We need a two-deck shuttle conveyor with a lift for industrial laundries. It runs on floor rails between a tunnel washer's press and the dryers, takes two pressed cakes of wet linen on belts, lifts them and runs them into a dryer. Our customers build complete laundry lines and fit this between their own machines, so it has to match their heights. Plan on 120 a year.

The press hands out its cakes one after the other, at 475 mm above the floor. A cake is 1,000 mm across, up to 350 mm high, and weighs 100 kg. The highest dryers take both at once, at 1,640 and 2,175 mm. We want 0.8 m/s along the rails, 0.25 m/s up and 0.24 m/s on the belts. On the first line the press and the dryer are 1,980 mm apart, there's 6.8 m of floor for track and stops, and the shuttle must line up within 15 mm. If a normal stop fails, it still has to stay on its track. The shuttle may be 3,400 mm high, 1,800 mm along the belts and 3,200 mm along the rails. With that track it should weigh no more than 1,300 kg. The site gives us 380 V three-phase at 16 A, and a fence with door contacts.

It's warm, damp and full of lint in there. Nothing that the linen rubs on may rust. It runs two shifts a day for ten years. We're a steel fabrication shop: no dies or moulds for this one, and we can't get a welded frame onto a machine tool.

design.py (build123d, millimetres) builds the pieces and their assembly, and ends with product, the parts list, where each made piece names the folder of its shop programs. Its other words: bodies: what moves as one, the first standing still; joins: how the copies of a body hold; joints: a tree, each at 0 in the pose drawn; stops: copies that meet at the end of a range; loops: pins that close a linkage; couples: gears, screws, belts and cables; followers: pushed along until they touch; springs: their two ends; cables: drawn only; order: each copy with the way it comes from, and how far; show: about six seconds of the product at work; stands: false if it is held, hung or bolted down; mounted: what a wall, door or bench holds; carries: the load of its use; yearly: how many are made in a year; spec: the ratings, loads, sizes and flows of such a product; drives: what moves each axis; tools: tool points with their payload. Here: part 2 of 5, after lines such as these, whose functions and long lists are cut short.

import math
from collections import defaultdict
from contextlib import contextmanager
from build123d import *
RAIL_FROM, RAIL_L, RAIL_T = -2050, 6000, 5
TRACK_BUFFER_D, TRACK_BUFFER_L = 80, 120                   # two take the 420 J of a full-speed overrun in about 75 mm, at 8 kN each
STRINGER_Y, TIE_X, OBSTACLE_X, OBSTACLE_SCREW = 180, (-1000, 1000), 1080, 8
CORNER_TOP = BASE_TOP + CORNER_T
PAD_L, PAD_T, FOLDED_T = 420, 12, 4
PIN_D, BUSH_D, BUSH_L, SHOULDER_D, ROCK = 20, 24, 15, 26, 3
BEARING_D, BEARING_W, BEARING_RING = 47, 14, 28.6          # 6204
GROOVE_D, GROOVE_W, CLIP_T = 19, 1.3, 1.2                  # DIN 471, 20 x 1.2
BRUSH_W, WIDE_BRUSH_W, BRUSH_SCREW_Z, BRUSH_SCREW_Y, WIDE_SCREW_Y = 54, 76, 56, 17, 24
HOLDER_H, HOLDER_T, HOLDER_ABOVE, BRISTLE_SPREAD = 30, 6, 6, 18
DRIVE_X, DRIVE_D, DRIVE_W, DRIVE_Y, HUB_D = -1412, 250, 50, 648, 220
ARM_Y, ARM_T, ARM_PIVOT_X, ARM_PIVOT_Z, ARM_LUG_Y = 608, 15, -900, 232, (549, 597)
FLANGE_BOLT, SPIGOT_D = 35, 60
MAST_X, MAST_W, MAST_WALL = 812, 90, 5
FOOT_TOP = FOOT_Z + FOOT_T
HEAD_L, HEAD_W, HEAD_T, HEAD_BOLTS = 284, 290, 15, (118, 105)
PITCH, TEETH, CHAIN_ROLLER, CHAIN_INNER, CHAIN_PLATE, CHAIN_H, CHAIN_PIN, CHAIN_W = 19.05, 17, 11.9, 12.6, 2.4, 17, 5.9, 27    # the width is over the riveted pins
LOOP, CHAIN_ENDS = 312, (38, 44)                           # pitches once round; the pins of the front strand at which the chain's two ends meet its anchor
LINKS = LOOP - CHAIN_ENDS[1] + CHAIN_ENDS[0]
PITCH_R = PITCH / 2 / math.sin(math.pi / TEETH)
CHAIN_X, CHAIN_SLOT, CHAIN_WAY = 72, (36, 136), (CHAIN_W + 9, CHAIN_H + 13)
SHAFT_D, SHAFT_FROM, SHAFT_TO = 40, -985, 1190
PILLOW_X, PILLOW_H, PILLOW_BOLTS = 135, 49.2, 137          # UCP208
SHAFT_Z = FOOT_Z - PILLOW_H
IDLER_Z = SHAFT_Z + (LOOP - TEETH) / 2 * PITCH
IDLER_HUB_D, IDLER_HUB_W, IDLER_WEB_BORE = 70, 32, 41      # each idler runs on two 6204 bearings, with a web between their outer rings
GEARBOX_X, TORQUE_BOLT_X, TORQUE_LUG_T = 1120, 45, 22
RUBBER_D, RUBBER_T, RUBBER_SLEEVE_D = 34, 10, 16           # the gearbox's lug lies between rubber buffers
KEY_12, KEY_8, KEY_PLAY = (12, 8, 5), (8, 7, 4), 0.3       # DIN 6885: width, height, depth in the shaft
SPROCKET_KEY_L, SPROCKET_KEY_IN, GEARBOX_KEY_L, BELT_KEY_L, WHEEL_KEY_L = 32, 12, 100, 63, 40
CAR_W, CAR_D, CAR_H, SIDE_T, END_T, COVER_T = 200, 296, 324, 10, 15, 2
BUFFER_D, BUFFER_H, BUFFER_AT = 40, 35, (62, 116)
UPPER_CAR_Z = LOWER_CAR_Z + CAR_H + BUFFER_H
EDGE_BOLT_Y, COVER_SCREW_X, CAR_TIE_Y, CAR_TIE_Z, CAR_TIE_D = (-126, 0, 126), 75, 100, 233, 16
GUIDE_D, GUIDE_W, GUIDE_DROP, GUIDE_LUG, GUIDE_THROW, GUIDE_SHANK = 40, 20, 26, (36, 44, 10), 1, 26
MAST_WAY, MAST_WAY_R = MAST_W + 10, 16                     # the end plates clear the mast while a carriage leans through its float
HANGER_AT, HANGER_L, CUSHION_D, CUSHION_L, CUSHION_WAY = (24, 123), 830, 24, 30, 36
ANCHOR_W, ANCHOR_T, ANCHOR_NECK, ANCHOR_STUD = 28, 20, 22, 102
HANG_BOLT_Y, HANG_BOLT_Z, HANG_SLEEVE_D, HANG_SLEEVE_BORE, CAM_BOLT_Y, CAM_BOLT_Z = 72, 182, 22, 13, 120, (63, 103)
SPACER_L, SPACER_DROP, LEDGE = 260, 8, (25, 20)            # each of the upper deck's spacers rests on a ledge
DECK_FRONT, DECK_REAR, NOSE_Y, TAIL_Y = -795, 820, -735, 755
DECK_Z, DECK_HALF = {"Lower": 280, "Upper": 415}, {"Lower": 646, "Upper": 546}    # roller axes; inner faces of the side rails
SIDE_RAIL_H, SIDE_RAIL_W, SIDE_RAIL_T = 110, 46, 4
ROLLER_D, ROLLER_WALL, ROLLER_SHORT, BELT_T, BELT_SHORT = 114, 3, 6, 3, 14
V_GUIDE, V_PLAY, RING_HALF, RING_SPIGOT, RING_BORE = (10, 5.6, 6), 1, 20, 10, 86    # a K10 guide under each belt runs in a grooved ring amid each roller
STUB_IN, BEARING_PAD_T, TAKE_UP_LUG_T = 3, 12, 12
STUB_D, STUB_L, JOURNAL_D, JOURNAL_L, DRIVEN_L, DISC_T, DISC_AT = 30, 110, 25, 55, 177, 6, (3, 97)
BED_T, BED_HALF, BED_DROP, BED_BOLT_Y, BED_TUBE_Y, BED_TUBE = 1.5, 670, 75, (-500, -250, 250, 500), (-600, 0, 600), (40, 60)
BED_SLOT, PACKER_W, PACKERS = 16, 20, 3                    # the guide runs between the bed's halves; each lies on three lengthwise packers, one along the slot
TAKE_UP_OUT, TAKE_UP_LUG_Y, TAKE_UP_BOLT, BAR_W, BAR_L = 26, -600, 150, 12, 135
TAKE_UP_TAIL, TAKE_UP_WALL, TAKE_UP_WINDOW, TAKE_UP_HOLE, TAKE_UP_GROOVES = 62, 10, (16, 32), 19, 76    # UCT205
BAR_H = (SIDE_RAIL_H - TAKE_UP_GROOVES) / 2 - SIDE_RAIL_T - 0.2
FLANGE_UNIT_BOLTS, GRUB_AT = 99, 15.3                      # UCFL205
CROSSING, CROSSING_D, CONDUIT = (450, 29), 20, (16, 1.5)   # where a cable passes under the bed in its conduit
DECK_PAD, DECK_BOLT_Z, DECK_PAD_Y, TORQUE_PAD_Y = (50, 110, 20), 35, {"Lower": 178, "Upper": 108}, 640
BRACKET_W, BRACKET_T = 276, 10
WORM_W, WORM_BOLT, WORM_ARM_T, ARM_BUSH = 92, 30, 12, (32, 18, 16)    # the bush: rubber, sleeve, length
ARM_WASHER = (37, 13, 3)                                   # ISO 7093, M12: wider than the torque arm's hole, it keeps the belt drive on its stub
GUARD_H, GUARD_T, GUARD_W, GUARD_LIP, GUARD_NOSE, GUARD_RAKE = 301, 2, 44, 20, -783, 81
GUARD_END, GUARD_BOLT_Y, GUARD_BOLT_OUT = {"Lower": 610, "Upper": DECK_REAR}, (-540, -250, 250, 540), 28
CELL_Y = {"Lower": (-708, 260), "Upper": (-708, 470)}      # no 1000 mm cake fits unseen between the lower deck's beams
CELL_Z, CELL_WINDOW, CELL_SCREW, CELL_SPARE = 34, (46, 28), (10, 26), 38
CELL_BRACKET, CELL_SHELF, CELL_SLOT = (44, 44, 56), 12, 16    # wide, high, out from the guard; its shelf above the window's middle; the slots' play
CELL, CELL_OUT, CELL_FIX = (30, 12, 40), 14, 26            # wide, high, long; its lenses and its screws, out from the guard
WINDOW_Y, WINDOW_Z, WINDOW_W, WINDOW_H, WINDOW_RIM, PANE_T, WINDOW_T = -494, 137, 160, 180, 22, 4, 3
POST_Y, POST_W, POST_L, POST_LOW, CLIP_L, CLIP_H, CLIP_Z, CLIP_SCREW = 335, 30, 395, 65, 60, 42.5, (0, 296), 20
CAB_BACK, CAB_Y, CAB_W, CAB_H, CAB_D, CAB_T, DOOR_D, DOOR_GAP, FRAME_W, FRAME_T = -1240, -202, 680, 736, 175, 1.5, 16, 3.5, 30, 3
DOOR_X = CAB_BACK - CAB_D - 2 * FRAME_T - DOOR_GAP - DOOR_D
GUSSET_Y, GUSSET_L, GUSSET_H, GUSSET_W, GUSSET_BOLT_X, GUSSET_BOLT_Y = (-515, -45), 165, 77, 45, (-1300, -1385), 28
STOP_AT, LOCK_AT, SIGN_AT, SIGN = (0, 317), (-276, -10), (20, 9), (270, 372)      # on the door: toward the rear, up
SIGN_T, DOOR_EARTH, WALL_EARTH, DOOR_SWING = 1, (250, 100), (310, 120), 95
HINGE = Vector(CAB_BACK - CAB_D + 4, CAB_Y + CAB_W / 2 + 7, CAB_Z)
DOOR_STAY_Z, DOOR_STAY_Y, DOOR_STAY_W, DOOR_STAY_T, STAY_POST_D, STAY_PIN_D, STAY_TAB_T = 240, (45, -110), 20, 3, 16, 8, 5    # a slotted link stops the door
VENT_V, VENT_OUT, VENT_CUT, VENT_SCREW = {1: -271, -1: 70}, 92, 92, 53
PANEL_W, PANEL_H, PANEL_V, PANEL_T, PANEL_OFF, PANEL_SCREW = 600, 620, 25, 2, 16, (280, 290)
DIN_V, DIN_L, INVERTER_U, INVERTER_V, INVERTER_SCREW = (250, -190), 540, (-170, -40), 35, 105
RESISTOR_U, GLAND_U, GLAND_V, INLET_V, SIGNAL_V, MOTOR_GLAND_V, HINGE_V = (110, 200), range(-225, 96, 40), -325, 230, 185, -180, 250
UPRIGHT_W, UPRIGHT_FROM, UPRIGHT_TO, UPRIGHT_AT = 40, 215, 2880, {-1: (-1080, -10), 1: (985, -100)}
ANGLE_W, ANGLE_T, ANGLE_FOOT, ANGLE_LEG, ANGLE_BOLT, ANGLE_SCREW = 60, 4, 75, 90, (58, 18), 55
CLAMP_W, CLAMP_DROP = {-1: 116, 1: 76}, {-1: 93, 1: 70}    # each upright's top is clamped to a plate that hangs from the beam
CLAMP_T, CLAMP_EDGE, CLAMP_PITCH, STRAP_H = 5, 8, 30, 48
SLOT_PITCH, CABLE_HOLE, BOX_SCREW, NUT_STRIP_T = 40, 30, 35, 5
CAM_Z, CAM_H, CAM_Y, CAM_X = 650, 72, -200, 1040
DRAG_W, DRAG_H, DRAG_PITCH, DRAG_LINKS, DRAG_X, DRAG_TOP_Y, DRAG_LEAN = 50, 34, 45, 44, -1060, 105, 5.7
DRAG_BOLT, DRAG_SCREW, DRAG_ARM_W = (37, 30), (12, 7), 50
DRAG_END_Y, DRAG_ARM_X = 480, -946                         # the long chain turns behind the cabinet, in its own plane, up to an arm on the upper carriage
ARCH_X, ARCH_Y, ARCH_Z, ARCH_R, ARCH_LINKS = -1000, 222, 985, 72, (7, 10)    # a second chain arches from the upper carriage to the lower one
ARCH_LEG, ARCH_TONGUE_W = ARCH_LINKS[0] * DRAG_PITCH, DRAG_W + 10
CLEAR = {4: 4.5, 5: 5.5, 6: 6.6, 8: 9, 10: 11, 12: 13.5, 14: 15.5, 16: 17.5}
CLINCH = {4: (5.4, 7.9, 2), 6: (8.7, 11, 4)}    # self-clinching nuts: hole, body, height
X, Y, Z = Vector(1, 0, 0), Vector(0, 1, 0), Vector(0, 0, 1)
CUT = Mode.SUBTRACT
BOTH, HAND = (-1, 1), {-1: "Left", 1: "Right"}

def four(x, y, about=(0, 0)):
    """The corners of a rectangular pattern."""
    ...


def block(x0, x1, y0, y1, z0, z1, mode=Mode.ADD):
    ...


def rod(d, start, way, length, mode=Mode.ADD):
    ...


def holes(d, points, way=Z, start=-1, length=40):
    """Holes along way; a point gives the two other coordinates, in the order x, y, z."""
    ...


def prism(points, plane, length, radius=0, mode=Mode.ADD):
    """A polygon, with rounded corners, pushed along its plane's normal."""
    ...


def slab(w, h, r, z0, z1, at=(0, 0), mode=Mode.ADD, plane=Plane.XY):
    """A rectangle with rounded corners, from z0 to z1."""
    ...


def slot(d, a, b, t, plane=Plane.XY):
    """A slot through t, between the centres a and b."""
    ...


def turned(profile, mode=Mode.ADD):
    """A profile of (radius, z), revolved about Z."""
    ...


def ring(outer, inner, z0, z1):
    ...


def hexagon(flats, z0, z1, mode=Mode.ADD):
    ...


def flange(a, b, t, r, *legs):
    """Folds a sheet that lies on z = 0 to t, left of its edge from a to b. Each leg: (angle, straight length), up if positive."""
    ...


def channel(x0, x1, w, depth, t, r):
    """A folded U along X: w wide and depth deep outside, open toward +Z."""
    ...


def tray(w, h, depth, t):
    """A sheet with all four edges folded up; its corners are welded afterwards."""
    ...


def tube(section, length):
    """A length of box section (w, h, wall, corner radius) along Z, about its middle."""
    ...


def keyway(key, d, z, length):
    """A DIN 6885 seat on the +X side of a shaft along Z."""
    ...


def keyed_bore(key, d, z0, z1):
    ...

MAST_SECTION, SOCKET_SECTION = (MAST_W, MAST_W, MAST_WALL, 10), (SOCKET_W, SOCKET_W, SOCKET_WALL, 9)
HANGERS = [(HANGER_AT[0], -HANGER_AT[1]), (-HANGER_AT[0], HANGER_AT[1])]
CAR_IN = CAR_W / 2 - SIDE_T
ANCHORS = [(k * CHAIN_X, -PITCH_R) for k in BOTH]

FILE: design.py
def end_plate(strands):
    """strands: the sides, front -1 and rear 1, on which the chains pass through it."""
    slab(2 * CAR_IN, CAR_D, 0, 0, END_T)
    slab(MAST_WAY, MAST_WAY, MAST_WAY_R, 0, END_T, mode=CUT)
    for at in [(k * CAR_IN, s * PITCH_R) for k in BOTH for s in strands]:
        slab(2 * (CAR_IN - CHAIN_X) + CHAIN_WAY[0], CHAIN_WAY[1], 10, 0, END_T, at=at, mode=CUT)
    for k in BOTH:
        holes(8, [(y, END_T / 2) for y in EDGE_BOLT_Y], X * -k, k * CAR_IN, 16)
        holes(5, [(j * COVER_SCREW_X, END_T / 2) for j in BOTH], Y * -k, k * CAR_D / 2, 12)


def make_carriage_end():
    """Turned over for a carriage's bottom, it lets the hangers with their nuts and cushions through where it would catch them as a top."""
    with BuildPart() as part:
        end_plate(BOTH)
        holes(16, HANGERS)
        holes(CUSHION_WAY, [(-x, y) for x, y in HANGERS])
        holes(8, four(*BUFFER_AT))
    return part.part


def make_carriage_head():
    """An upper carriage's top. Two chain anchors are screwed into it, on the front strands' line."""
    with BuildPart() as part:
        end_plate([1])
        holes(16, ANCHORS)
        holes(12, HANGERS)
    return part.part


def make_guide_lug():
    with BuildPart() as part:
        slab(*GUIDE_LUG[:2], 1, 0, GUIDE_LUG[2], at=(0, GUIDE_LUG[1] / 2))
        holes(12.2, [(0, GUIDE_DROP - GUIDE_THROW)])
    return part.part


def make_carriage_tie():
    with BuildPart() as part:
        rod(CAR_TIE_D, (0, 0, -CAR_IN), Z, 2 * CAR_IN)
        for k in BOTH:
            holes(8, [(0, 0)], Z * -k, k * CAR_IN, 16)
    return part.part


def make_carriage_cover():
    with BuildPart() as part:
        slab(2 * CAR_IN - 0.4, CAR_H, 3, 0, COVER_T)
        holes(CLEAR[5], four(COVER_SCREW_X, (CAR_H - END_T) / 2))
    return part.part


def make_deck_hanger():
    """Carries the upper deck past the lower deck's guard. Y is the height above the floor."""
    low, high = DECK_Z["Upper"] - SIDE_RAIL_H / 2, UPPER_CAR_Z + HANG_BOLT_Z + 40
    with BuildPart() as part:
        slab(BRACKET_W, high - low, 12, 0, BRACKET_T, at=(0, (low + high) / 2))
        holes(CLEAR[12], four(DECK_PAD_Y["Upper"], DECK_BOLT_Z, about=(0, DECK_Z["Upper"])))
        holes(CLEAR[12], [(k * HANG_BOLT_Y, UPPER_CAR_Z + HANG_BOLT_Z) for k in BOTH])
    return part.part


def make_hanger_spacer():
    with BuildPart() as part:
        tube(MAST_SECTION, SPACER_L)
        holes(HANG_SLEEVE_D + 0.2, [(SPACER_DROP, k * HANG_BOLT_Y) for k in BOTH], X, -MAST_W / 2, MAST_W)
    return part.part


def make_hanger_sleeve():
    """It carries a bolt's clamping force across the spacer"""
    with BuildPart() as part:
        ring(HANG_SLEEVE_D, HANG_SLEEVE_BORE, 0, MAST_W)
    return part.part


def make_hanger_ledge():
    with BuildPart() as part:
        slab(*LEDGE, 0, -SPACER_L / 2, SPACER_L / 2)
    return part.part


def make_switch_cam():
    """A U round the limit switches."""
    t, wide = FOLDED_T, CAM_X - MAST_X - CAR_W / 2
    with BuildPart() as part:
        block(2 * t, wide - 2 * t, 0, CAM_H, 0, t)
        flange((2 * t, CAM_H), (2 * t, 0), t, t, (90, -CAM_Y - CAM_BOLT_Y + 15 - 2 * t))
        flange((wide - 2 * t, 0), (wide - 2 * t, CAM_H), t, t, (90, 38 - 2 * t))
        holes(CLEAR[8], [(CAM_Z + CAM_H - UPPER_CAR_Z - z, -CAM_Y - CAM_BOLT_Y) for z in CAM_BOLT_Z], X, 0, t)
    return part.part


DRAG_PLATE_Y = ARCH_Y - ARCH_R - DRAG_H / 2
ARCH_SCREWS = [(ARCH_X + k * DRAG_SCREW[0], ARCH_Z - ARCH_LEG + DRAG_SCREW[1]) for k in BOTH]
JUNCTION_AT = (-960, 890)


def make_drag_bracket():
    """Its plate lies in XY, with X away from the carriage and Y the height above the floor. A tongue takes the arched chain's fixed end"""
    t, root, z = FOLDED_T, MAST_X + CAR_W / 2, UPPER_CAR_Z + HANG_BOLT_Z
    inner, outer, low = -ARCH_X - root - ARCH_TONGUE_W / 2, -ARCH_X - root + ARCH_TONGUE_W / 2, ARCH_Z - ARCH_LEG - 5
    with BuildPart() as part:
        prism([(2 * t, z - 25), (inner, z - 25), (inner, low), (outer, low), (outer, 945), (28, 945), (28, z + 25), (2 * t, z + 25)], Plane.XY, t)
        flange((2 * t, z + 25), (2 * t, z - 25), t, t, (-90, DRAG_PLATE_Y + HANG_BOLT_Y + 20 - 2 * t))
        holes(CLEAR[12], [(z, t - DRAG_PLATE_Y + k * HANG_BOLT_Y) for k in BOTH], X, 0, t)
        holes(4, [(-x - root, h) for x, h in ARCH_SCREWS])
        holes(CLEAR[5], [(-JUNCTION_AT[0] - root, JUNCTION_AT[1] + k * BOX_SCREW) for k in BOTH])
    return part.part


def chain_arm(start, y, reach):
    """A strip whose X is the machine's Y. Its tab folds toward +Z, behind the end of a drag chain that stands at y, reach out from the strip."""
    t, end, half = FOLDED_T, y + DRAG_H / 2, DRAG_ARM_W / 2
    block(start, end - t, -half, half, 0, t)
    flange((end - t, -half), (end - t, half), t, t, (90, reach + DRAG_W / 2 - 2 * t))
    holes(4, [(0, reach + k * DRAG_SCREW[0]) for k in BOTH], X, end, t)


def make_drag_arm():
    """Welded to the drag bracket, it takes the long chain's moving end"""
    with BuildPart() as part:
        chain_arm(DRAG_PLATE_Y, DRAG_END_Y, DRAG_ARM_X - DRAG_X)
    return part.part


def make_parting_arm():
    """Bolted to the lower carriage, it takes the end of the arched chain"""
    with BuildPart() as part:
        chain_arm(-HANG_BOLT_Y - 20, ARCH_Y + ARCH_R, -ARCH_X - MAST_X - CAR_W / 2)
        holes(CLEAR[12], [(k * HANG_BOLT_Y, 0) for k in BOTH], length=FOLDED_T + 1)
    return part.part


# ---------------------------------------------------------------- decks

BED_SECTION, PACKER_SECTION, POST_SECTION = (*BED_TUBE, 2, 4), (PACKER_W, PACKER_W, 1.5, 3), (POST_W, POST_W, 2, 4)
CONDUIT_HALF = DECK_HALF["Lower"] + 15
WINDOW_SCREWS = [(i * (WINDOW_W + WINDOW_RIM - 2) / 2, j * (WINDOW_H / 2 - 10)) for i in BOTH for j in (-1, 0, 1)]


def stub_profile(length):
    return [(0, -STUB_L), (STUB_D / 2 - 1, -STUB_L), (STUB_D / 2, 1 - STUB_L), (STUB_D / 2, 0), (JOURNAL_D / 2, 0), (JOURNAL_D / 2, length - 1), (JOURNAL_D / 2 - 1, length), (0, length)]


def make_side_rail():
    """X runs along the deck."""
    with BuildPart() as part:
        channel(DECK_FRONT, DECK_REAR, SIDE_RAIL_H, SIDE_RAIL_W, SIDE_RAIL_T, SIDE_RAIL_T)
        slab(200, 34, 16, 0, SIDE_RAIL_T, at=(DECK_FRONT, 0), mode=CUT)
        holes(34, [(TAIL_Y, 0)])
        holes(CLEAR[12], [(TAIL_Y + k * FLANGE_UNIT_BOLTS / 2, 0) for k in BOTH])
        holes(CROSSING_D, [(CROSSING[0], k * CROSSING[1]) for k in BOTH])
        holes(CLEAR[8], [(y, 0) for y in BED_BOLT_Y])
        holes(CLEAR[6], [(y, GUARD_BOLT_OUT) for y in GUARD_BOLT_Y], Y, -SIDE_RAIL_H / 2, SIDE_RAIL_H)
    return part.part


def make_bearing_pad():
    with BuildPart() as part:
        slab(2 * (DECK_REAR - TAIL_Y), 70, 5, 0, BEARING_PAD_T)
        holes(38, [(0, 0)])
        holes(12, [(k * FLANGE_UNIT_BOLTS / 2, 0) for k in BOTH])
    return part.part


def make_guide_bar():
    with BuildPart() as part:
        slab(BAR_L, BAR_H, 0, 0, BAR_W, at=(BAR_L / 2, 0))
    return part.part


def make_take_up_lug():
    x, y = SIDE_RAIL_W - SIDE_RAIL_T - 2, SIDE_RAIL_H / 2 - SIDE_RAIL_T - 0.2
    with BuildPart() as part:
        prism([(0, 6 - y), (6, -y), (x, -y), (x, y), (6, y), (0, y - 6)], Plane.XY, TAKE_UP_LUG_T)
        holes(12, [(TAKE_UP_OUT - SIDE_RAIL_T, 0)])
    return part.part


def make_deck_pad():
    with BuildPart() as part:
        slab(*DECK_PAD[:2], 2, 0, DECK_PAD[2])
        holes(12, [(0, k * DECK_BOLT_Z) for k in BOTH])
    return part.part


def make_arm_pad():
    """The bush of a belt drive's torque arm is bolted to it"""
    with BuildPart() as part:
        slab(*DECK_PAD[:2], 2, 0, DECK_PAD[2])
        holes(12, [(0, 0)])
    return part.part


def make_cable_conduit():
    with BuildPart() as part:
        ring(CONDUIT[0], CONDUIT[0] - 2 * CONDUIT[1], -CONDUIT_HALF, CONDUIT_HALF)
    return part.part


def bed(deck):
    """One half of the slider bed lies on its back: Z points down, X along the deck, and the belt's middle is y = 0."""
    edge = DECK_HALF[deck] - 2 - BED_T
    with BuildPart() as part:
        block(-BED_HALF, BED_HALF, BED_SLOT / 2, edge, 0, BED_T)
        flange((BED_HALF, edge), (-BED_HALF, edge), BED_T, 2, (90, BED_DROP - 2 - BED_T))
        holes(CLEAR[8], [(y, ROLLER_D / 2) for y in BED_BOLT_Y], Y, edge, 5)
    return part.part


def make_lower_bed():
    return bed("Lower")


def make_upper_bed():
    return bed("Upper")


def bed_tube(deck):
    with BuildPart() as part:
        tube(BED_SECTION, 2 * (DECK_HALF[deck] - BED_T))
    return part.part


def make_lower_bed_tube():
    return bed_tube("Lower")


def make_upper_bed_tube():
    return bed_tube("Upper")


def make_bed_packer():
    """It runs the bed's length over the cross tubes, stitch-welded under the sheet"""
    with BuildPart() as part:
        tube(PACKER_SECTION, 2 * BED_HALF)
    return part.part


def roller_tube(deck):
    """One half of a roller's shell, from the guide ring outward. The inner disc is plug-welded through its four holes."""
    disc = DECK_HALF[deck] - STUB_IN - DISC_AT[1] - DISC_T / 2
    with BuildPart() as part:
        ring(ROLLER_D, ROLLER_D - 2 * ROLLER_WALL, RING_HALF, DECK_HALF[deck] - ROLLER_SHORT)
        for way in (X, Y):
            holes(8, [(0, disc)], way, -ROLLER_D / 2, ROLLER_D)
    return part.part


def make_lower_roller_tube():
    return roller_tube("Lower")


def make_upper_roller_tube():
    return roller_tube("Upper")


RING_SEAT, RING_END = ROLLER_D / 2 - ROLLER_WALL - 0.2, RING_HALF + RING_SPIGOT
RING_SIDE = [(RING_SEAT - 1, RING_END), (RING_SEAT, RING_END - 1), (RING_SEAT, RING_HALF), (ROLLER_D / 2, RING_HALF)]
RING_GROOVE = [(ROLLER_D / 2, V_GUIDE[0] / 2 + V_PLAY), (ROLLER_D / 2 - V_GUIDE[2] - V_PLAY, V_GUIDE[1] / 2 + V_PLAY / 2)]


def make_guide_ring():
    """The shell's halves are welded on its spigots, and the seams dressed flush."""
    half = [(RING_BORE / 2, RING_END), *RING_SIDE, *RING_GROOVE]
    with BuildPart() as part:
        turned([*half, *[(r, -z) for r, z in reversed(half)]])
    return part.part


def make_roller_disc():
    with BuildPart() as part:
        ring(ROLLER_D - 2 * ROLLER_WALL - 0.4, STUB_D + 0.2, 0, DISC_T)
        holes(CLEAR[6], [(36, 0)])    # vent
    return part.part


def make_roller_stub():
    with BuildPart() as part:
        turned(stub_profile(JOURNAL_L))
    return part.part


ARM_GAP = (ARM_BUSH[2] - WORM_ARM_T) / 2
WORM_OUT = SIDE_RAIL_W + DECK_PAD[2] + ARM_GAP + WORM_ARM_T + WORM_W / 2    # from a side rail's inner face to the middle of its gearbox


def make_driven_stub():
    with BuildPart() as part:
        turned(stub_profile(DRIVEN_L))
        keyway(KEY_8, JOURNAL_D, WORM_OUT + STUB_IN, BELT_KEY_L)
    return part.part


def make_torque_arm():
    """The gearbox rides on the roller's stub; the arm's rubber bush only keeps it from turning."""
    reach = TORQUE_PAD_Y - TAIL_Y
    with BuildPart() as part:
        slab(80 - reach, SIDE_RAIL_H, 10, 0, WORM_ARM_T, at=((reach + 20) / 2, 0))
        holes(44, [(0, 0)])
        holes(CLEAR[8], four(WORM_BOLT, WORM_BOLT))
        holes(ARM_BUSH[0], [(reach, 0)])
    return part.part


def guard(deck, hand, window=False):
    """A side guard of 2 mm stainless. X is the deck's Y times hand, Y is up, and the flanges fold outward."""
    t, m = GUARD_T, 2 * GUARD_T
    nose_low, nose_high = (hand * (GUARD_NOSE + m), m), (hand * (GUARD_NOSE + GUARD_RAKE + m), GUARD_H - m)
    tail_low, tail_high = (hand * GUARD_END[deck], m), (hand * GUARD_END[deck], GUARD_H - m)
    with BuildPart() as part:
        prism([nose_low, tail_low, tail_high, nose_high][::hand], Plane.XY, t)
        flange(*((nose_low[0] + hand * 25, m), tail_low)[::hand], t, t, (90, GUARD_W - m))
        flange(*(nose_high, nose_low)[::hand], t, t, (90, GUARD_W - m))
        flange(*(tail_high, nose_high)[::hand], t, t, (90, GUARD_W - 2 * m), (90, GUARD_LIP - m))
        holes(CLEAR[6], [(hand * y, GUARD_BOLT_OUT - t) for y in GUARD_BOLT_Y], Y, 0, t)
        holes(CLEAR[4], [(hand * CELL_Y[deck][0] + k * CELL_SPARE, CELL_Z) for k in BOTH], length=t + 1)
        for y in CELL_Y[deck]:
            slab(*CELL_WINDOW, 2, 0, t, at=(hand * y, CELL_Z), mode=CUT)
            holes(CLEAR[4], [(hand * y + k * CELL_SCREW[0], CELL_Z + CELL_SCREW[1]) for k in BOTH], length=t + 1)
        if window:
            slab(WINDOW_W, WINDOW_H, 12, 0, t, at=(hand * WINDOW_Y, WINDOW_Z), mode=CUT)
            holes(CLEAR[4], [(hand * WINDOW_Y + x, WINDOW_Z + y) for x, y in WINDOW_SCREWS], length=t + 1)
    return part.part


def make_lower_left_guard():
    return guard("Lower", -1, window=True)


def make_lower_right_guard():
    return guard("Lower", 1)


def make_upper_left_guard():
    return guard("Upper", -1)


def make_upper_right_guard():
    return guard("Upper", 1)


def make_cell_bracket():
    """A slotted angle over a guard's window, whose middle is the origin; Y is up."""
    t, (wide, high, reach), (x, y) = GUARD_T, CELL_BRACKET, CELL_SCREW
    root = CELL_SHELF + 2 * t
    with BuildPart() as part:
        with BuildSketch() as outline:
            with Locations((0, root)):
                Rectangle(wide, high - 2 * t, align=(Align.CENTER, Align.MIN))
            fillet(outline.vertices().group_by(Axis.Y)[-1], 3)
        extrude(amount=t)
        flange((-wide / 2, root), (wide / 2, root), t, t, (90, reach - 2 * t))
        for k in BOTH:
            slot(CLEAR[4], (k * x, y), (k * x, y + CELL_SLOT), t)
            slot(CLEAR[4], (k * x, CELL_FIX), (k * x, CELL_FIX + CELL_SLOT), t, Plane.XZ.offset(-CELL_SHELF - t))
    return part.part


def make_window_pane():
    with BuildPart() as part:
        slab(WINDOW_W + 2 * WINDOW_RIM, WINDOW_H + 2 * WINDOW_RIM, 25, 0, PANE_T)
        holes(CLEAR[4], WINDOW_SCREWS)
    return part.part


def make_window_frame():
    with BuildPart() as part:
        slab(WINDOW_W + 2 * WINDOW_RIM, WINDOW_H + 2 * WINDOW_RIM, 25, 0, WINDOW_T)
        slab(WINDOW_W, WINDOW_H, 12, 0, WINDOW_T, mode=CUT)
        holes(CLEAR[4], WINDOW_SCREWS)
    return part.part


def make_guard_clip():
    """A Z: its foot is welded to guard or rail, and its top lies behind the post, whose middle is x = 0."""
    t = FOLDED_T
    with BuildPart() as part:
        block(-52, -POST_W / 2 - 3 * t, -CLIP_L / 2, CLIP_L / 2, 0, t)
        flange((-POST_W / 2 - 3 * t, -CLIP_L / 2), (-POST_W / 2 - 3 * t, CLIP_L / 2), t, t, (90, CLIP_H - 4 * t), (-90, POST_W))
        holes(4, [(0, k * CLIP_SCREW) for k in BOTH], start=CLIP_H - t)
    return part.part


POST_HOLES = [POST_LOW + z + k * CLIP_SCREW - POST_L / 2 for z in CLIP_Z for k in BOTH]


def make_guard_post():
    with BuildPart() as part:
        tube(POST_SECTION, POST_L)
        holes(CLEAR[4], [(0, z) for z in POST_HOLES], X, -POST_W / 2, 2)
        holes(10, [(0, z) for z in POST_HOLES], X, POST_W / 2 - 2, 2)    # for the key
    return part.part


# ---------------------------------------------------------------- cabinet

PANEL_SCREWS = four(*PANEL_SCREW, about=(0, PANEL_V))
DIN_SCREWS = [(k * (DIN_L / 2 - 10), v) for k in BOTH for v in DIN_V]
GEAR_SCREWS = [(u, INVERTER_V + k * INVERTER_SCREW) for u in INVERTER_U + RESISTOR_U for k in BOTH]

CAB_BOLTS = [(x, y + GUSSET_BOLT_Y) for y in GUSSET_Y for x in GUSSET_BOLT_X]
SIGN_SCREWS = four(SIGN[0] / 2 - 8, SIGN[1] / 2 - 8)


def make_cabinet():
    """Its back lies in XY, with X toward the machine's front."""
    with BuildPart() as part:
        tray(CAB_W, CAB_H, CAB_D, CAB_T)
        holes(CLEAR[6], PANEL_SCREWS, length=CAB_T + 1)
        holes(20.4, [(u, GLAND_V) for u in GLAND_U], length=CAB_T + 1)
        holes(CLEAR[8], [(CAB_Y - y, CAB_BACK - x) for x, y in CAB_BOLTS], Y, -CAB_H / 2, CAB_T)
        for k, v in VENT_V.items():    # air comes in low at the front, and a fan draws it out at the rear
            wall = k * CAB_W / 2
            slab(VENT_CUT, VENT_CUT, 2, wall - 5, wall + 5, at=(v, VENT_OUT), mode=CUT, plane=Plane.YZ)
            holes(CLEAR[4], [(v + j * VENT_SCREW, VENT_OUT) for j in BOTH], X, wall - 5, 10)
        holes(20.4, [(v, VENT_OUT) for v in (INLET_V, SIGNAL_V, MOTOR_GLAND_V)], X, -CAB_W / 2, CAB_T)
    return part.part


def make_cabinet_frame():
    """One is welded to the cabinet's rim and one to the door's; the gasket lies between them."""
    with BuildPart() as part:
        slab(CAB_W, CAB_H, 3, 0, FRAME_T)
        slab(CAB_W - 2 * FRAME_W, CAB_H - 2 * FRAME_W, 5, 0, FRAME_T, mode=CUT)
    return part.part


def make_door():
    """Its face lies in XY, with X toward the machine's rear."""
    with BuildPart() as part:
        tray(CAB_W, CAB_H, DOOR_D, CAB_T)
        holes(22.3, [STOP_AT, LOCK_AT])
        holes(CLEAR[4], [(SIGN_AT[0] + x, SIGN_AT[1] + y) for x, y in SIGN_SCREWS])
    return part.part


DOOR_PIVOT, DOOR_POST = [Vector(CAB_BACK - CAB_D + STAY_POST_D / 2, y, DOOR_STAY_Z) for y in DOOR_STAY_Y]
STAY_POST_H = DOOR_STAY_Z - CORNER_TOP - CAB_T
STAY_POST_PROFILE = [(0, 0), (STAY_POST_D / 2, 0), (STAY_POST_D / 2, STAY_POST_H), (STAY_PIN_D / 2, STAY_POST_H),
                     (STAY_PIN_D / 2, STAY_POST_H + 9), (STAY_PIN_D / 2 - 1, STAY_POST_H + 10), (0, STAY_POST_H + 10)]


def make_door_stay():
    """It turns on the door; the far end of its slot meets the post when the door is wide open."""
    shut, wide = [(HINGE + (DOOR_PIVOT - HINGE).rotate(Axis.Z, -angle) - DOOR_POST).length for angle in (0, DOOR_SWING)]
    near, far, play = shut - 5, wide - 0.2, 0.4
    with BuildPart() as part:
        with BuildSketch():
            with Locations((wide / 2, 0)):
                SlotCenterToCenter(wide, DOOR_STAY_W)
            with Locations(((near + far) / 2, 0)):
                SlotCenterToCenter(far - near, STAY_PIN_D + play, mode=CUT)
        extrude(amount=DOOR_STAY_T)
        holes(STAY_PIN_D + play / 2, [(0, 0)])
    return part.part


def make_stay_tab():
    """It stands out from the door's skin; the stay's pivot is the origin."""
    reach = DOOR_PIVOT.X - DOOR_X - CAB_T
    with BuildPart() as part:
        slab(reach + 10, 40, 1, 0, STAY_TAB_T, at=((10 - reach) / 2, 0))
        holes(6, [(0, 0)])
    return part.part


def make_stay_post():
    """Welded to the cabinet's floor and frame. The stay drops over its pin as the door is hung."""
    with BuildPart() as part:
        turned(STAY_POST_PROFILE)
    return part.part


def make_warning_plate():
    with BuildPart() as part:
        slab(*SIGN, 3, 0, SIGN_T)
        holes(CLEAR[4], SIGN_SCREWS)
    return part.part


def make_mounting_plate():
    with BuildPart() as part:
        slab(PANEL_W, PANEL_H, 4, 0, PANEL_T, at=(0, PANEL_V))
        holes(CLEAR[6], PANEL_SCREWS)
        holes(CLINCH[4][0], DIN_SCREWS + GEAR_SCREWS)
    return part.part


# ---------------------------------------------------------------- uprights

CABLE_MAST_SECTION = (UPRIGHT_W, UPRIGHT_W, 3, 0)
UPRIGHT_FIXING = FOOT_TOP + ANGLE_SCREW
RAIL_CHAMBER = [(-17, -17), (-12, -17), (-12, -9), (-6, -4), (-6, 4), (-12, 9), (-12, 17), (-17, 17)]


def switch_rail_outline():
    """A 40 x 40 profile with an 8 mm T-slot in three faces; the fourth, toward the mast, is smooth."""
    a = UPRIGHT_W / 2
    side = [(a, 2 - a), (a, -4.1), (a - 4, -4.1), (a - 4, -10), (a - 7, -10), (a - 12, -5), (a - 12, 5), (a - 7, 10), (a - 4, 10), (a - 4, 4.1), (a, 4.1), (a, a - 2)]
    return [(round(p.X, 2), round(p.Y, 2)) for k in range(4) for x, y in (side if k != 2 else side[::11]) for p in [Vector(x, y).rotate(Axis.Z, 90 * k)]]


def make_switch_rail():
    with BuildPart() as part:
        prism(switch_rail_outline(), Plane.XY, UPRIGHT_TO - UPRIGHT_FROM)
        prism(RAIL_CHAMBER, Plane.XY, UPRIGHT_TO - UPRIGHT_FROM, mode=CUT)
    return part.part


def make_cable_mast():
    """The cables of the decks and the switches climb inside it."""
    middle = (UPRIGHT_FROM + UPRIGHT_TO) / 2
    with BuildPart() as part:
        tube(CABLE_MAST_SECTION, UPRIGHT_TO - UPRIGHT_FROM)
        holes(CLEAR[5], [(0, UPRIGHT_FIXING - middle + k * SLOT_PITCH / 2) for k in BOTH], -X, UPRIGHT_W / 2, CABLE_MAST_SECTION[2])
    return part.part


def make_nut_strip():
    """It lies inside the cable mast, behind its foot angle"""
    with BuildPart() as part:
        slab(18, SLOT_PITCH + 16, 2, 0, NUT_STRIP_T)
        holes(5, [(0, k * SLOT_PITCH / 2) for k in BOTH])
    return part.part


def make_upright_angle():
    """Its foot lies on z = 0; the outer face of its leg is x = 0. The slots take up the portal's tolerances."""
    t = ANGLE_T
    with BuildPart() as part:
        block(2 * t, ANGLE_FOOT, -ANGLE_W / 2, ANGLE_W / 2, 0, t)
        flange((2 * t, ANGLE_W / 2), (2 * t, -ANGLE_W / 2), t, t, (90, ANGLE_LEG - 2 * t))
        holes(CLEAR[8], [(ANGLE_BOLT[0], k * ANGLE_BOLT[1]) for k in BOTH])
        for k in BOTH:
            slab(CLEAR[5], 11, 2.5, 0, t, at=(0, ANGLE_SCREW + k * SLOT_PITCH / 2), mode=CUT, plane=Plane.YZ)
    return part.part


def clamp_screws(end):
    """They straddle the upright. The origin is on the beam's underside, and Y is up."""
    return four(CLAMP_W[end] / 2 - CLAMP_EDGE, CLAMP_PITCH / 2, about=(0, STRAP_H / 2 - CLAMP_DROP[end]))


def clamp_plate(end):
    """Welded under the beam. The right one is notched round the mast's head plate."""
    half, drop = CLAMP_W[end] / 2, CLAMP_DROP[end]
    notch = MAST_X + HEAD_L / 2 + 2 - UPRIGHT_AT[1][0]
    corner = [(notch, 0), (notch, -HEAD_T - 2), (-half, -HEAD_T - 8)] if end > 0 else [(-half, 0)]
    with BuildPart() as part:
        prism([(-half, -drop), (half, -drop), (half, 0), *corner], Plane.XY, CLAMP_T, 1.5)
        holes(5, clamp_screws(end))
    return part.part


def clamp_strap(end):
    with BuildPart() as part:
        slab(CLAMP_W[end], STRAP_H, 2, 0, CLAMP_T, at=(0, STRAP_H / 2 - CLAMP_DROP[end]))
        holes(CLEAR[5], clamp_screws(end))
    return part.part


def make_left_clamp_plate():
    return clamp_plate(-1)


def make_right_clamp_plate():
    return clamp_plate(1)


def make_left_clamp_strap():
    return clamp_strap(-1)


def make_right_clamp_strap():
    return clamp_strap(1)


# ---------------------------------------------------------------- standard parts

HEX = {4: (7, 2.8, 3.2), 6: (10, 4, 5.2), 8: (13, 5.3, 6.8), 10: (16, 6.4, 8.4), 12: (18, 7.5, 10.8), 14: (21, 8.8, 12.8), 16: (24, 10, 14.8)}    # flats, head, nut
WASHER = {12: (13, 24, 2.5), 14: (15, 28, 2.5)}    # bore, outside, thickness


def shank(d, length):
    turned([(0, 0), (0, -length), (d / 2 - 0.6, -length), (d / 2, 0.6 - length), (d / 2, 0)])


def make_bolt(d, length):
    with BuildPart() as part:
        hexagon(HEX[d][0], 0, HEX[d][1])
        shank(d, length)
    return part.part


def make_screw(d, length):
    head, high, key = {4: (7.6, 2.2, 2.5), 5: (9.5, 2.75, 3), 6: (10.5, 3.3, 4)}[d]
    with BuildPart() as part:
        turned([(0, 0), (head / 2, 0), (head / 2, 0.15 * high), (0.42 * head, 0.55 * high), (0.22 * head, high), (0, high)])
        hexagon(key, 0.4 * high, high, CUT)
        shank(d, length)
    return part.part


def make_set_screw(d, length):
    with BuildPart() as part:
        shank(d, length)
        hexagon(d / 2, -d / 3, 0, CUT)
    return part.part


def make_stud(d, length):
    with BuildPart() as part:
        shank(d, length)
    return part.part


def make_nut(d):
    with BuildPart() as part:
        hexagon(HEX[d][0], 0, HEX[d][2])
        holes(d, [(0, 0)])
    return part.part


def make_lock_nut(d):
    flats, _, high = HEX[d]
    top = high + max(1.8, 0.3 * d)
    with BuildPart() as part:
        hexagon(flats, 0, high)
        turned([(0, high), (0.47 * flats, high), (0.4 * flats, top), (0, top)])
        holes(d, [(0, 0)])
    return part.part


def make_washer(d):
    bore, outside, t = WASHER[d]
    return plain_ring(outside, bore, t)


def make_clinch_nut(d):
    hole, body, high = CLINCH[d]
    with BuildPart() as part:
        turned([(d / 2, -0.9), (hole / 2, -0.9), (hole / 2, 0), (body / 2, 0), (body / 2, high), (d / 2, high)])
    return part.part


def make_key(key, length):
    """It lies on x = 0, along Z."""
    with BuildPart() as part:
        with BuildSketch(Plane.YZ):
            SlotOverall(length, key[0], rotation=90)
        extrude(amount=key[1])
    return part.part


def plain_ring(outer, inner, high):
    with BuildPart() as part:
        ring(outer, inner, 0, high)
    return part.part


def make_bearing_inner():
    return plain_ring(BEARING_RING, PIN_D, BEARING_W)


def make_bearing_outer():
    return plain_ring(BEARING_D, BEARING_RING + 0.1, BEARING_W)


def make_rocker_bush():
    return plain_ring(BUSH_D + 0.05, PIN_D + 0.02, BUSH_L)


def make_hanger_cushion():
    return plain_ring(CUSHION_D, 11.9, CUSHION_L)    # it grips its rod


def make_hub_washer():
    return plain_ring(36, CLEAR[10], 3)


def make_lock_washer():
    return plain_ring(19.5, 13, 2)


def make_torque_buffer():
    return plain_ring(RUBBER_D, RUBBER_SLEEVE_D + 0.2, RUBBER_T)


def make_buffer_sleeve():
    return plain_ring(RUBBER_SLEEVE_D, CLEAR[10], TORQUE_LUG_T + 2 * RUBBER_T)


def make_bush_rubber():
    with BuildPart() as part:
        ring(ARM_BUSH[0] + 0.3, ARM_BUSH[1], ARM_GAP, ARM_GAP + WORM_ARM_T)
    return part.part


def make_bush_sleeve():
    return plain_ring(ARM_BUSH[1], 12.2, ARM_BUSH[2])


def make_arm_washer():
    return plain_ring(*ARM_WASHER)


def make_drive_tyre():
    return plain_ring(DRIVE_D, HUB_D, DRIVE_W)


def make_circlip():
    with BuildPart() as part:
        ring(24.2, GROOVE_D, 0, CLIP_T)
        block(GROOVE_D / 2, GROOVE_D / 2 + 4, -4.5, 4.5, 0, CLIP_T)
        block(0, 20, -0.8, 0.8, 0, CLIP_T, CUT)
    return part.part


def make_stay_screw():
    """Its shoulder seats on z = 0."""
    seat = DOOR_STAY_T + 0.2
    with BuildPart() as part:
        turned([(0, 0), (STAY_PIN_D / 2, 0), (STAY_PIN_D / 2, seat), (6.5, seat), (6.5, seat + 3), (0, seat + 3)])
        block(-7, 7, -0.8, 0.8, seat + 1.5, seat + 3, CUT)
        shank(6, 9)
    return part.part


def make_earth_stud():
    with BuildPart() as part:
        rod(10, (0, 0, 0), Z, 2)
        rod(6, (0, 0, 2), Z, 12)
    return part.part


def make_earth_lug():
    """A ring terminal; its barrel points along -Y."""
    with BuildPart() as part:
        ring(12, 6.4, 0, 1)
        block(-2.5, 2.5, -5, -12, 0, 1)
        rod(6, (0, -10, 3), -Y, 10)
    return part.part


def make_buffer():
    with BuildPart() as part:
        turned([(0, 0), (BUFFER_D / 2, 0), (BUFFER_D / 2, BUFFER_H - 3), (BUFFER_D / 2 - 3, BUFFER_H), (0, BUFFER_H)])
        shank(8, 13)
    return part.part


def make_track_buffer():
    r = TRACK_BUFFER_D / 2
    with BuildPart() as part:
        turned([(0, 0), (r, 0), (r, TRACK_BUFFER_L - 6), (r - 6, TRACK_BUFFER_L), (0, TRACK_BUFFER_L)])
        shank(12, 20)
    return part.part


def brush_holder(wide, screw):
    """It lies on z = 0, with its screws on y = 0 and Y up."""
    with BuildPart() as part:
        slab(wide, HOLDER_H, 1, 0, HOLDER_T, at=(0, HOLDER_ABOVE - HOLDER_H / 2))
        holes(CLEAR[4], [(k * screw, 0) for k in BOTH])
    return part.part


def bristles(wide):
    """They spread both ways from the holder to the rail."""
    with BuildPart() as part:
        for y, size in ((HOLDER_ABOVE - HOLDER_H, (wide - 8, HOLDER_T - 1)), (RAIL_T + 0.3 - BRUSH_SCREW_Z, (wide + 2, BRISTLE_SPREAD))):
            with BuildSketch(Plane((0, y, HOLDER_T / 2), X, Y)):
                Rectangle(*size)
        loft(ruled=True)
    return part.part


def make_brush_holder():
    return brush_holder(BRUSH_W, BRUSH_SCREW_Y)


def make_brush_bristles():
    return bristles(BRUSH_W)


def make_wide_holder():
    return brush_holder(WIDE_BRUSH_W, WIDE_SCREW_Y)


def make_wide_bristles():
    return bristles(WIDE_BRUSH_W)


# ---------------------------------------------------------------- bought drives

def motor(d, z0, fins, cowl):
    """A finned induction motor along Z from z0, with its fan cowl and grille."""
    r, z1, z2 = d / 2, z0 + fins, z0 + fins + cowl
    turned([(0, z0), (r - 14, z0), (r - 14, z1), (r, z1), (r, z2 - 22), (r - 4, z2 - 9), (r - 14, z2), (0, z2)])
    with BuildSketch(Plane.XY.offset(z0 + 8)) as ribs:
        with PolarLocations(r - 9, 28):
            Rectangle(14, 4)
    extrude(ribs.sketch, amount=fins - 8)
    with BuildSketch(Plane.XY.offset(z2 - 4)) as grille:
        with Locations(*[(i * 13, j * 13) for i in range(-6, 7) for j in range(-6, 7) if math.hypot(i, j) * 13 < r - 22]):
            Rectangle(9, 9)
    extrude(grille.sketch, amount=4, mode=CUT)


def make_travel_gearmotor():
    """Its flange is z = 0, the motor lies toward +Z and Y is up."""
    with BuildPart() as part:
        prism([(-38, 0), (42, 0), (60, 28), (60, 97), (-62, 97), (-62, 28)], Plane.YZ.offset(-55), 110, 5)    # gear case
        block(-55, 55, -48, 48, 0, 10)
        rod(SPIGOT_D, (0, 0, -10), Z, 10)
        slab(116, 124, 16, 97, 108)
        for x, y in four(44, 48):
            rod(13, (x, y, 108), Z, 8)
        rod(104, (0, 0, 108), Z, 32)
        motor(162, 138, 113, 165)
        block(-36, 36, 60, 86, 170, 250)                                    # terminal box, lid, lid screws, blind plugs
        slab(108, 142, 8, -128, -86, at=(0, 236), plane=Plane.XZ)
        slab(114, 148, 10, -137, -128, at=(0, 236), plane=Plane.XZ)
        for x, z in four(47, 64, about=(0, 236)):
            rod(9, (x, 137, z), Y, 2)
        for z in (188, 228):
            rod(30, (-54, 107, z), -X, 5)
        rod(24, (54, 107, 280), X, 22)
        rod(10, (0, 78, 330), Y, 45)                                        # brake release
        holes(8, four(FLANGE_BOLT, FLANGE_BOLT), Z, 0, 18)
        rod(32.2, (0, 0, -10), Z, 50, CUT)
        rod(44.2, (0, 0, 20), Z, 20, CUT)
    return part.part


TRAVEL_SHOULDER = DRIVE_Y - ARM_Y


def make_travel_output():
    """Z points out of the gear case."""
    end = TRAVEL_SHOULDER + DRIVE_W - 1
    with BuildPart() as part:
        turned([(0, -39.9), (22, -39.9), (22, -20.1), (16, -20.1), (16, TRAVEL_SHOULDER), (JOURNAL_D / 2, TRAVEL_SHOULDER), (JOURNAL_D / 2, end - 1), (JOURNAL_D / 2 - 1, end), (0, end)])
        keyway(KEY_8, JOURNAL_D, TRAVEL_SHOULDER + DRIVE_W / 2, WHEEL_KEY_L)
        holes(10, [(0, 0)], -Z, end, 22)
    return part.part


def hollow_shaft(key, d, length):
    with BuildPart() as part:
        rod(d + 15, (0, 0, -length / 2), Z, length)
        rod(d + 27, (0, 0, -20), Z, 40)
        keyed_bore(key, d, -length / 2, length / 2)
    return part.part


def shaft_room(d, start, way, length):
    rod(d + 15.2, start, way, length, CUT)
    rod(d + 27.2, Vector(start) + way * (length / 2 - 20.1), way, 40.2, CUT)


def make_lift_gearmotor():
    """Its hollow shaft lies along X and its motor stands upright."""
    with BuildPart() as part:
        prism([(-110, -100), (110, -100), (110, 100), (-110, 100)], Plane.YZ.offset(-62), 124, 18)
        rod(120, (-68, 0, 0), X, 136)
        block(-62, 62, 105, STRINGER_Y + 22, PILLOW_H + RUBBER_T, PILLOW_H + RUBBER_T + TORQUE_LUG_T)
        holes(RUBBER_SLEEVE_D + 4, [(k * TORQUE_BOLT_X, STRINGER_Y) for k in BOTH], start=PILLOW_H)
        rod(150, (0, 0, 100), Z, 14)
        motor(190, 114, 190, 165)
        slab(115, 140, 8, -150, -80, at=(0, 215), plane=Plane.XZ)
        shaft_room(SHAFT_D, (-68, 0, 0), X, 136)
    return part.part


def make_lift_output():
    return hollow_shaft(KEY_12, SHAFT_D, 136)


def make_belt_gearmotor():
    """Its hollow shaft lies along X; the worm lies 50 toward -Y, under the upright motor."""
    with BuildPart() as part:
        prism([(-84, -58), (60, -58), (60, 60), (-84, 60)], Plane.YZ.offset(-WORM_W / 2), WORM_W, 10)
        with Locations((0, -50, 0)):
            add(upright_motor(), mode=Mode.ADD)
        for k in BOTH:
            holes(8, four(WORM_BOLT, WORM_BOLT), X * -k, k * WORM_W / 2, 16)
        shaft_room(JOURNAL_D, (-WORM_W / 2, 0, 0), X, WORM_W)
    return part.part


def upright_motor():
    with BuildPart() as part:
        turned([(0, 58), (32, 58), (32, 72), (52, 78), (52, 88), (0, 88)])
        motor(136, 88, 130, 85)
        slab(80, 85, 6, -105, -50, at=(0, 160), plane=Plane.XZ)
    return part.part


def make_belt_output():
    return hollow_shaft(KEY_8, JOURNAL_D, WORM_W)


def teeth():
    """A 17-tooth 12A wheel about Z, with a tooth gap on +X."""
    seat = CHAIN_ROLLER / 2 + 0.03
    with BuildSketch(Plane.XY.offset(-5.9)) as wheel:
        Circle(PITCH_R + 4)
        with PolarLocations(PITCH_R, TEETH):
            Circle(seat, mode=CUT)
            Polygon(*[(-seat / 2 + run * 0.866, k * (seat * 0.866 + run / 2)) for k, run in ((1, 0), (-1, 0), (-1, 10), (1, 10))], align=None, mode=CUT)
    extrude(wheel.sketch, amount=11.8)


def make_sprocket():
    with BuildPart() as part:
        teeth()
        rod(70, (0, 0, 5.9), Z, 24)
        keyed_bore(KEY_12, SHAFT_D, -6, 30)
        holes(8, [(0, 20)], Y, 0, 40)
    return part.part


def make_idler_wheel():
    """Its hub has a seat for a 6204 in each face"""
    half, play = IDLER_HUB_W / 2, 0.05
    with BuildPart() as part:
        teeth()
        rod(IDLER_HUB_D, (0, 0, -half), Z, IDLER_HUB_W)
        rod(IDLER_WEB_BORE, (0, 0, -half), Z, IDLER_HUB_W, CUT)
        for k in BOTH:
            rod(BEARING_D + 2 * play, (0, 0, k * half), Z * -k, BEARING_W + play, CUT)
    return part.part


def make_idler_race():
    """The idler's two 6204 bearings, each drawn as one ring, and the spacer between their inner rings"""
    face, back, bore, corner = IDLER_HUB_W / 2, IDLER_HUB_W / 2 - BEARING_W, PIN_D / 2, 1
    side = [(bore, face - corner), (bore + corner, face), (BEARING_D / 2, face), (BEARING_D / 2, back), (SHOULDER_D / 2, back)]
    with BuildPart() as part:
        turned(side + [(r, -z) for r, z in reversed(side)])
    return part.part


def chain_pins():
    """The pins of a lift chain: from its anchor's clevis along X to the idler, back round the drive sprocket at the origin, and on to the anchor's tip."""
    run, wrap, span = (LOOP - TEETH) / 2, TEETH / 2, IDLER_Z - SHAFT_Z
    pins = []
    for k in range(LINKS + 1):
        lap, s = divmod((CHAIN_ENDS[1] + k) % LOOP, run + wrap)
        p = Vector(s * PITCH - span / 2, PITCH_R) if s < run else Vector(span / 2, 0) + Vector(0, PITCH_R).rotate(Axis.Z, (run - s) * 360 / TEETH)
        pins.append(Vector(span / 2, 0) + p * (-1 if lap else 1))
    return pins


def chain_link(inside, eye=0):
    """Two waisted plates; an inner link has its rollers. eye: the end, -1 or 1, that meets the anchor, with an open bush or, on an outer link, a pin."""
    gap = CHAIN_INNER / 2 + (0 if inside else CHAIN_PLATE)
    with BuildPart() as part:
        with BuildSketch(Plane.XY.offset(gap), Plane.XY.offset(-gap - CHAIN_PLATE)):
            with Locations((-PITCH / 2, 0), (PITCH / 2, 0)):
                RegularPolygon((CHAIN_H - (0 if inside else 2)) / 2, 8, major_radius=False, rotation=22.5)
            Rectangle(PITCH, 11 if inside else 9.5)
        extrude(amount=CHAIN_PLATE)
        for k in BOTH * inside:
            rod(CHAIN_ROLLER, (k * PITCH / 2, 0, -gap), Z, 2 * gap)
        if eye and inside:
            holes(CHAIN_PIN + 0.06, [(eye * PITCH / 2, 0)], start=-CHAIN_W / 2)
        elif eye:
            rod(CHAIN_PIN, (eye * PITCH / 2, 0, -CHAIN_W / 2), Z, CHAIN_W)
    return part.part


def make_lift_chain():
    """It begins with an inner link in its anchor's clevis, and ends with a connecting link through the anchor's tip."""
    links, pins = [chain_link(True, -1), *[chain_link(False), chain_link(True)] * (LINKS // 2 - 1), chain_link(False, 1)], chain_pins()
    placed = [solid.moved(Location((p + q) / 2, (0, 0, math.degrees(math.atan2(q.Y - p.Y, q.X - p.X))))) for link, p, q in zip(links, pins, pins[1:]) for solid in link.solids()]
    return Part(Compound(placed[0].fuse(*placed[1:], glue=True).solids()).wrapped)


def make_chain_anchor():
    """A clevis bolt in line with the chain: its pin lies along X through the origin, and its stud points down. The hole in its tip takes the chain's return"""
    gap = CHAIN_INNER / 2 + CHAIN_PLATE + 0.3
    with BuildPart() as part:
        with BuildSketch(Plane.YZ):
            with Locations((0, (ANCHOR_T / 2 - ANCHOR_NECK) / 2)):
                RectangleRounded(ANCHOR_T, ANCHOR_NECK + ANCHOR_T / 2, 2)
        extrude(amount=ANCHOR_W / 2, both=True)
        block(-gap, gap, -ANCHOR_T, ANCHOR_T, -CHAIN_H / 2 - 2, ANCHOR_T, CUT)
        rod(CHAIN_PIN, (-ANCHOR_W / 2, 0, 0), X, ANCHOR_W)
        for k in BOTH:
            rod(9, (k * ANCHOR_W / 2, 0, 0), X * k, 1)
        rod(16, (0, 0, -ANCHOR_NECK), -Z, ANCHOR_STUD)
        holes(CHAIN_PIN + 0.1, [(0, (CHAIN_ENDS[0] - CHAIN_ENDS[1]) * PITCH)], X, -10, 20)
    return part.part


def insert_ring(d, rim, short, long, seat, seat_at):
    """The inner ring of an insert bearing about Z, with a tapped hole for its grub screw on +Y."""
    with BuildPart() as part:
        ring(rim, d, -short, long)
        ring(rim + 6, d, -4, 4)
        holes(seat, [(0, seat_at)], Y, 0, rim)
    return part.part


def insert_room(rim, z=0):
    rod(rim + 0.1, (0, 0, z - 40), Z, 80, CUT)
    rod(rim + 6.1, (0, 0, z - 4.05), Z, 8.1, CUT)


def make_pillow_housing():
    """UCP208: its foot lies toward +Y."""
    with BuildPart() as part:
        rod(98, (0, 0, -17.5), Z, 35)
        block(-92, 92, PILLOW_H - 18, PILLOW_H, -27, 27)
        block(-49, 49, 0, PILLOW_H - 18, -17.5, 17.5)
        holes(17, [(k * PILLOW_BOLTS / 2, 0) for k in BOTH], Y, PILLOW_H - 18, 18)
        insert_room(51.8)
    return part.part


def make_pillow_ring():
    return insert_ring(SHAFT_D, 51.8, 19, 30.2, 8, 25.2)


def make_flange_housing():
    """UCFL205, about the middle of its bearing."""
    with BuildPart() as part:
        prism([(-78, 0), (0, -40), (78, 0), (0, 40)], Plane.XY.offset(-16), 14, 12)
        for k in BOTH:
            rod(30, (k * FLANGE_UNIT_BOLTS / 2, 0, -16), Z, 14)
        rod(68, (0, 0, -16), Z, 27)
        holes(16, [(k * FLANGE_UNIT_BOLTS / 2, 0) for k in BOTH], start=-16)
        insert_room(33.7)
    return part.part


def make_take_up_housing():
    """UCT205: its tail points along +X, and its grooves ride on the guide bars. The screw passes the tail's wall and bears on the far side of the window."""
    wall = TAKE_UP_TAIL - TAKE_UP_WALL
    with BuildPart() as part:
        slab(52, 89, 3, -12, 12)
        rod(70, (0, 0, -12), Z, 24)
        slab(TAKE_UP_TAIL - 20, 51, 4, -12, 12, at=(TAKE_UP_TAIL / 2 + 10, 0))
        rod(32, (wall, 0, 0), X, TAKE_UP_WALL)
        slab(*TAKE_UP_WINDOW, 3, -12, 12, at=(wall - TAKE_UP_WINDOW[0] / 2, 0), mode=CUT)
        holes(TAKE_UP_HOLE, [(0, 0)], X, wall, TAKE_UP_WALL)
        rod(6, (-22, 22, 6), (-1, 1, 0), 14)    # grease nipple
        for k in BOTH:
            block(-30, 30, k * TAKE_UP_GROOVES / 2, k * 50, -BAR_W / 2 - 0.15, BAR_W / 2 + 0.15, CUT)
        insert_room(33.7)
    return part.part


def make_insert_ring():
    return insert_ring(JOURNAL_D, 33.7, 14.3, 19.8, 6, GRUB_AT)


def make_guide_stud():
    """Its shoulder bears on the lug at z = 0. The shank is off centre: turning it sets the roller on the mast."""
    with BuildPart() as part:
        turned([(0, 0), (10, 0), (10, 0.9), (8, 0.9), (8, GUIDE_W + 1.1), (10, GUIDE_W + 1.1), (10, GUIDE_W + 3), (0, GUIDE_W + 3)])
        hexagon(6, GUIDE_W - 2, GUIDE_W + 3, CUT)
        rod(12, (-GUIDE_THROW, 0, 0), -Z, GUIDE_SHANK)
    return part.part


def make_guide_roller():
    with BuildPart() as part:
        ring(GUIDE_D - 0.04, 16.1, 1, GUIDE_W + 1)
    return part.part


def belt(deck):
    """It runs along X, from the nose roller at the origin. The V-guide is welded along the middle of its inner face."""
    span, r, (root, tip, high) = TAIL_Y - NOSE_Y, ROLLER_D / 2, V_GUIDE
    half = [(r + BELT_T, DECK_HALF[deck] - BELT_SHORT), (r, DECK_HALF[deck] - BELT_SHORT), (r, root / 2), (r - high, tip / 2)]
    with BuildPart() as part:
        for x, k in ((0, 1), (span, -1)):
            with BuildSketch(Plane((x, 0, 0), Y * k, X * k)) as section:
                Polygon(*half, *[(y, -z) for y, z in reversed(half)], align=None)
            revolve(section.sketch, Axis((x, 0, 0), Z), 180)
            extrude(section.sketch, amount=span, dir=X * k)
    return part.part


def make_lower_belt():
    return belt("Lower")


def make_upper_belt():
    return belt("Upper")
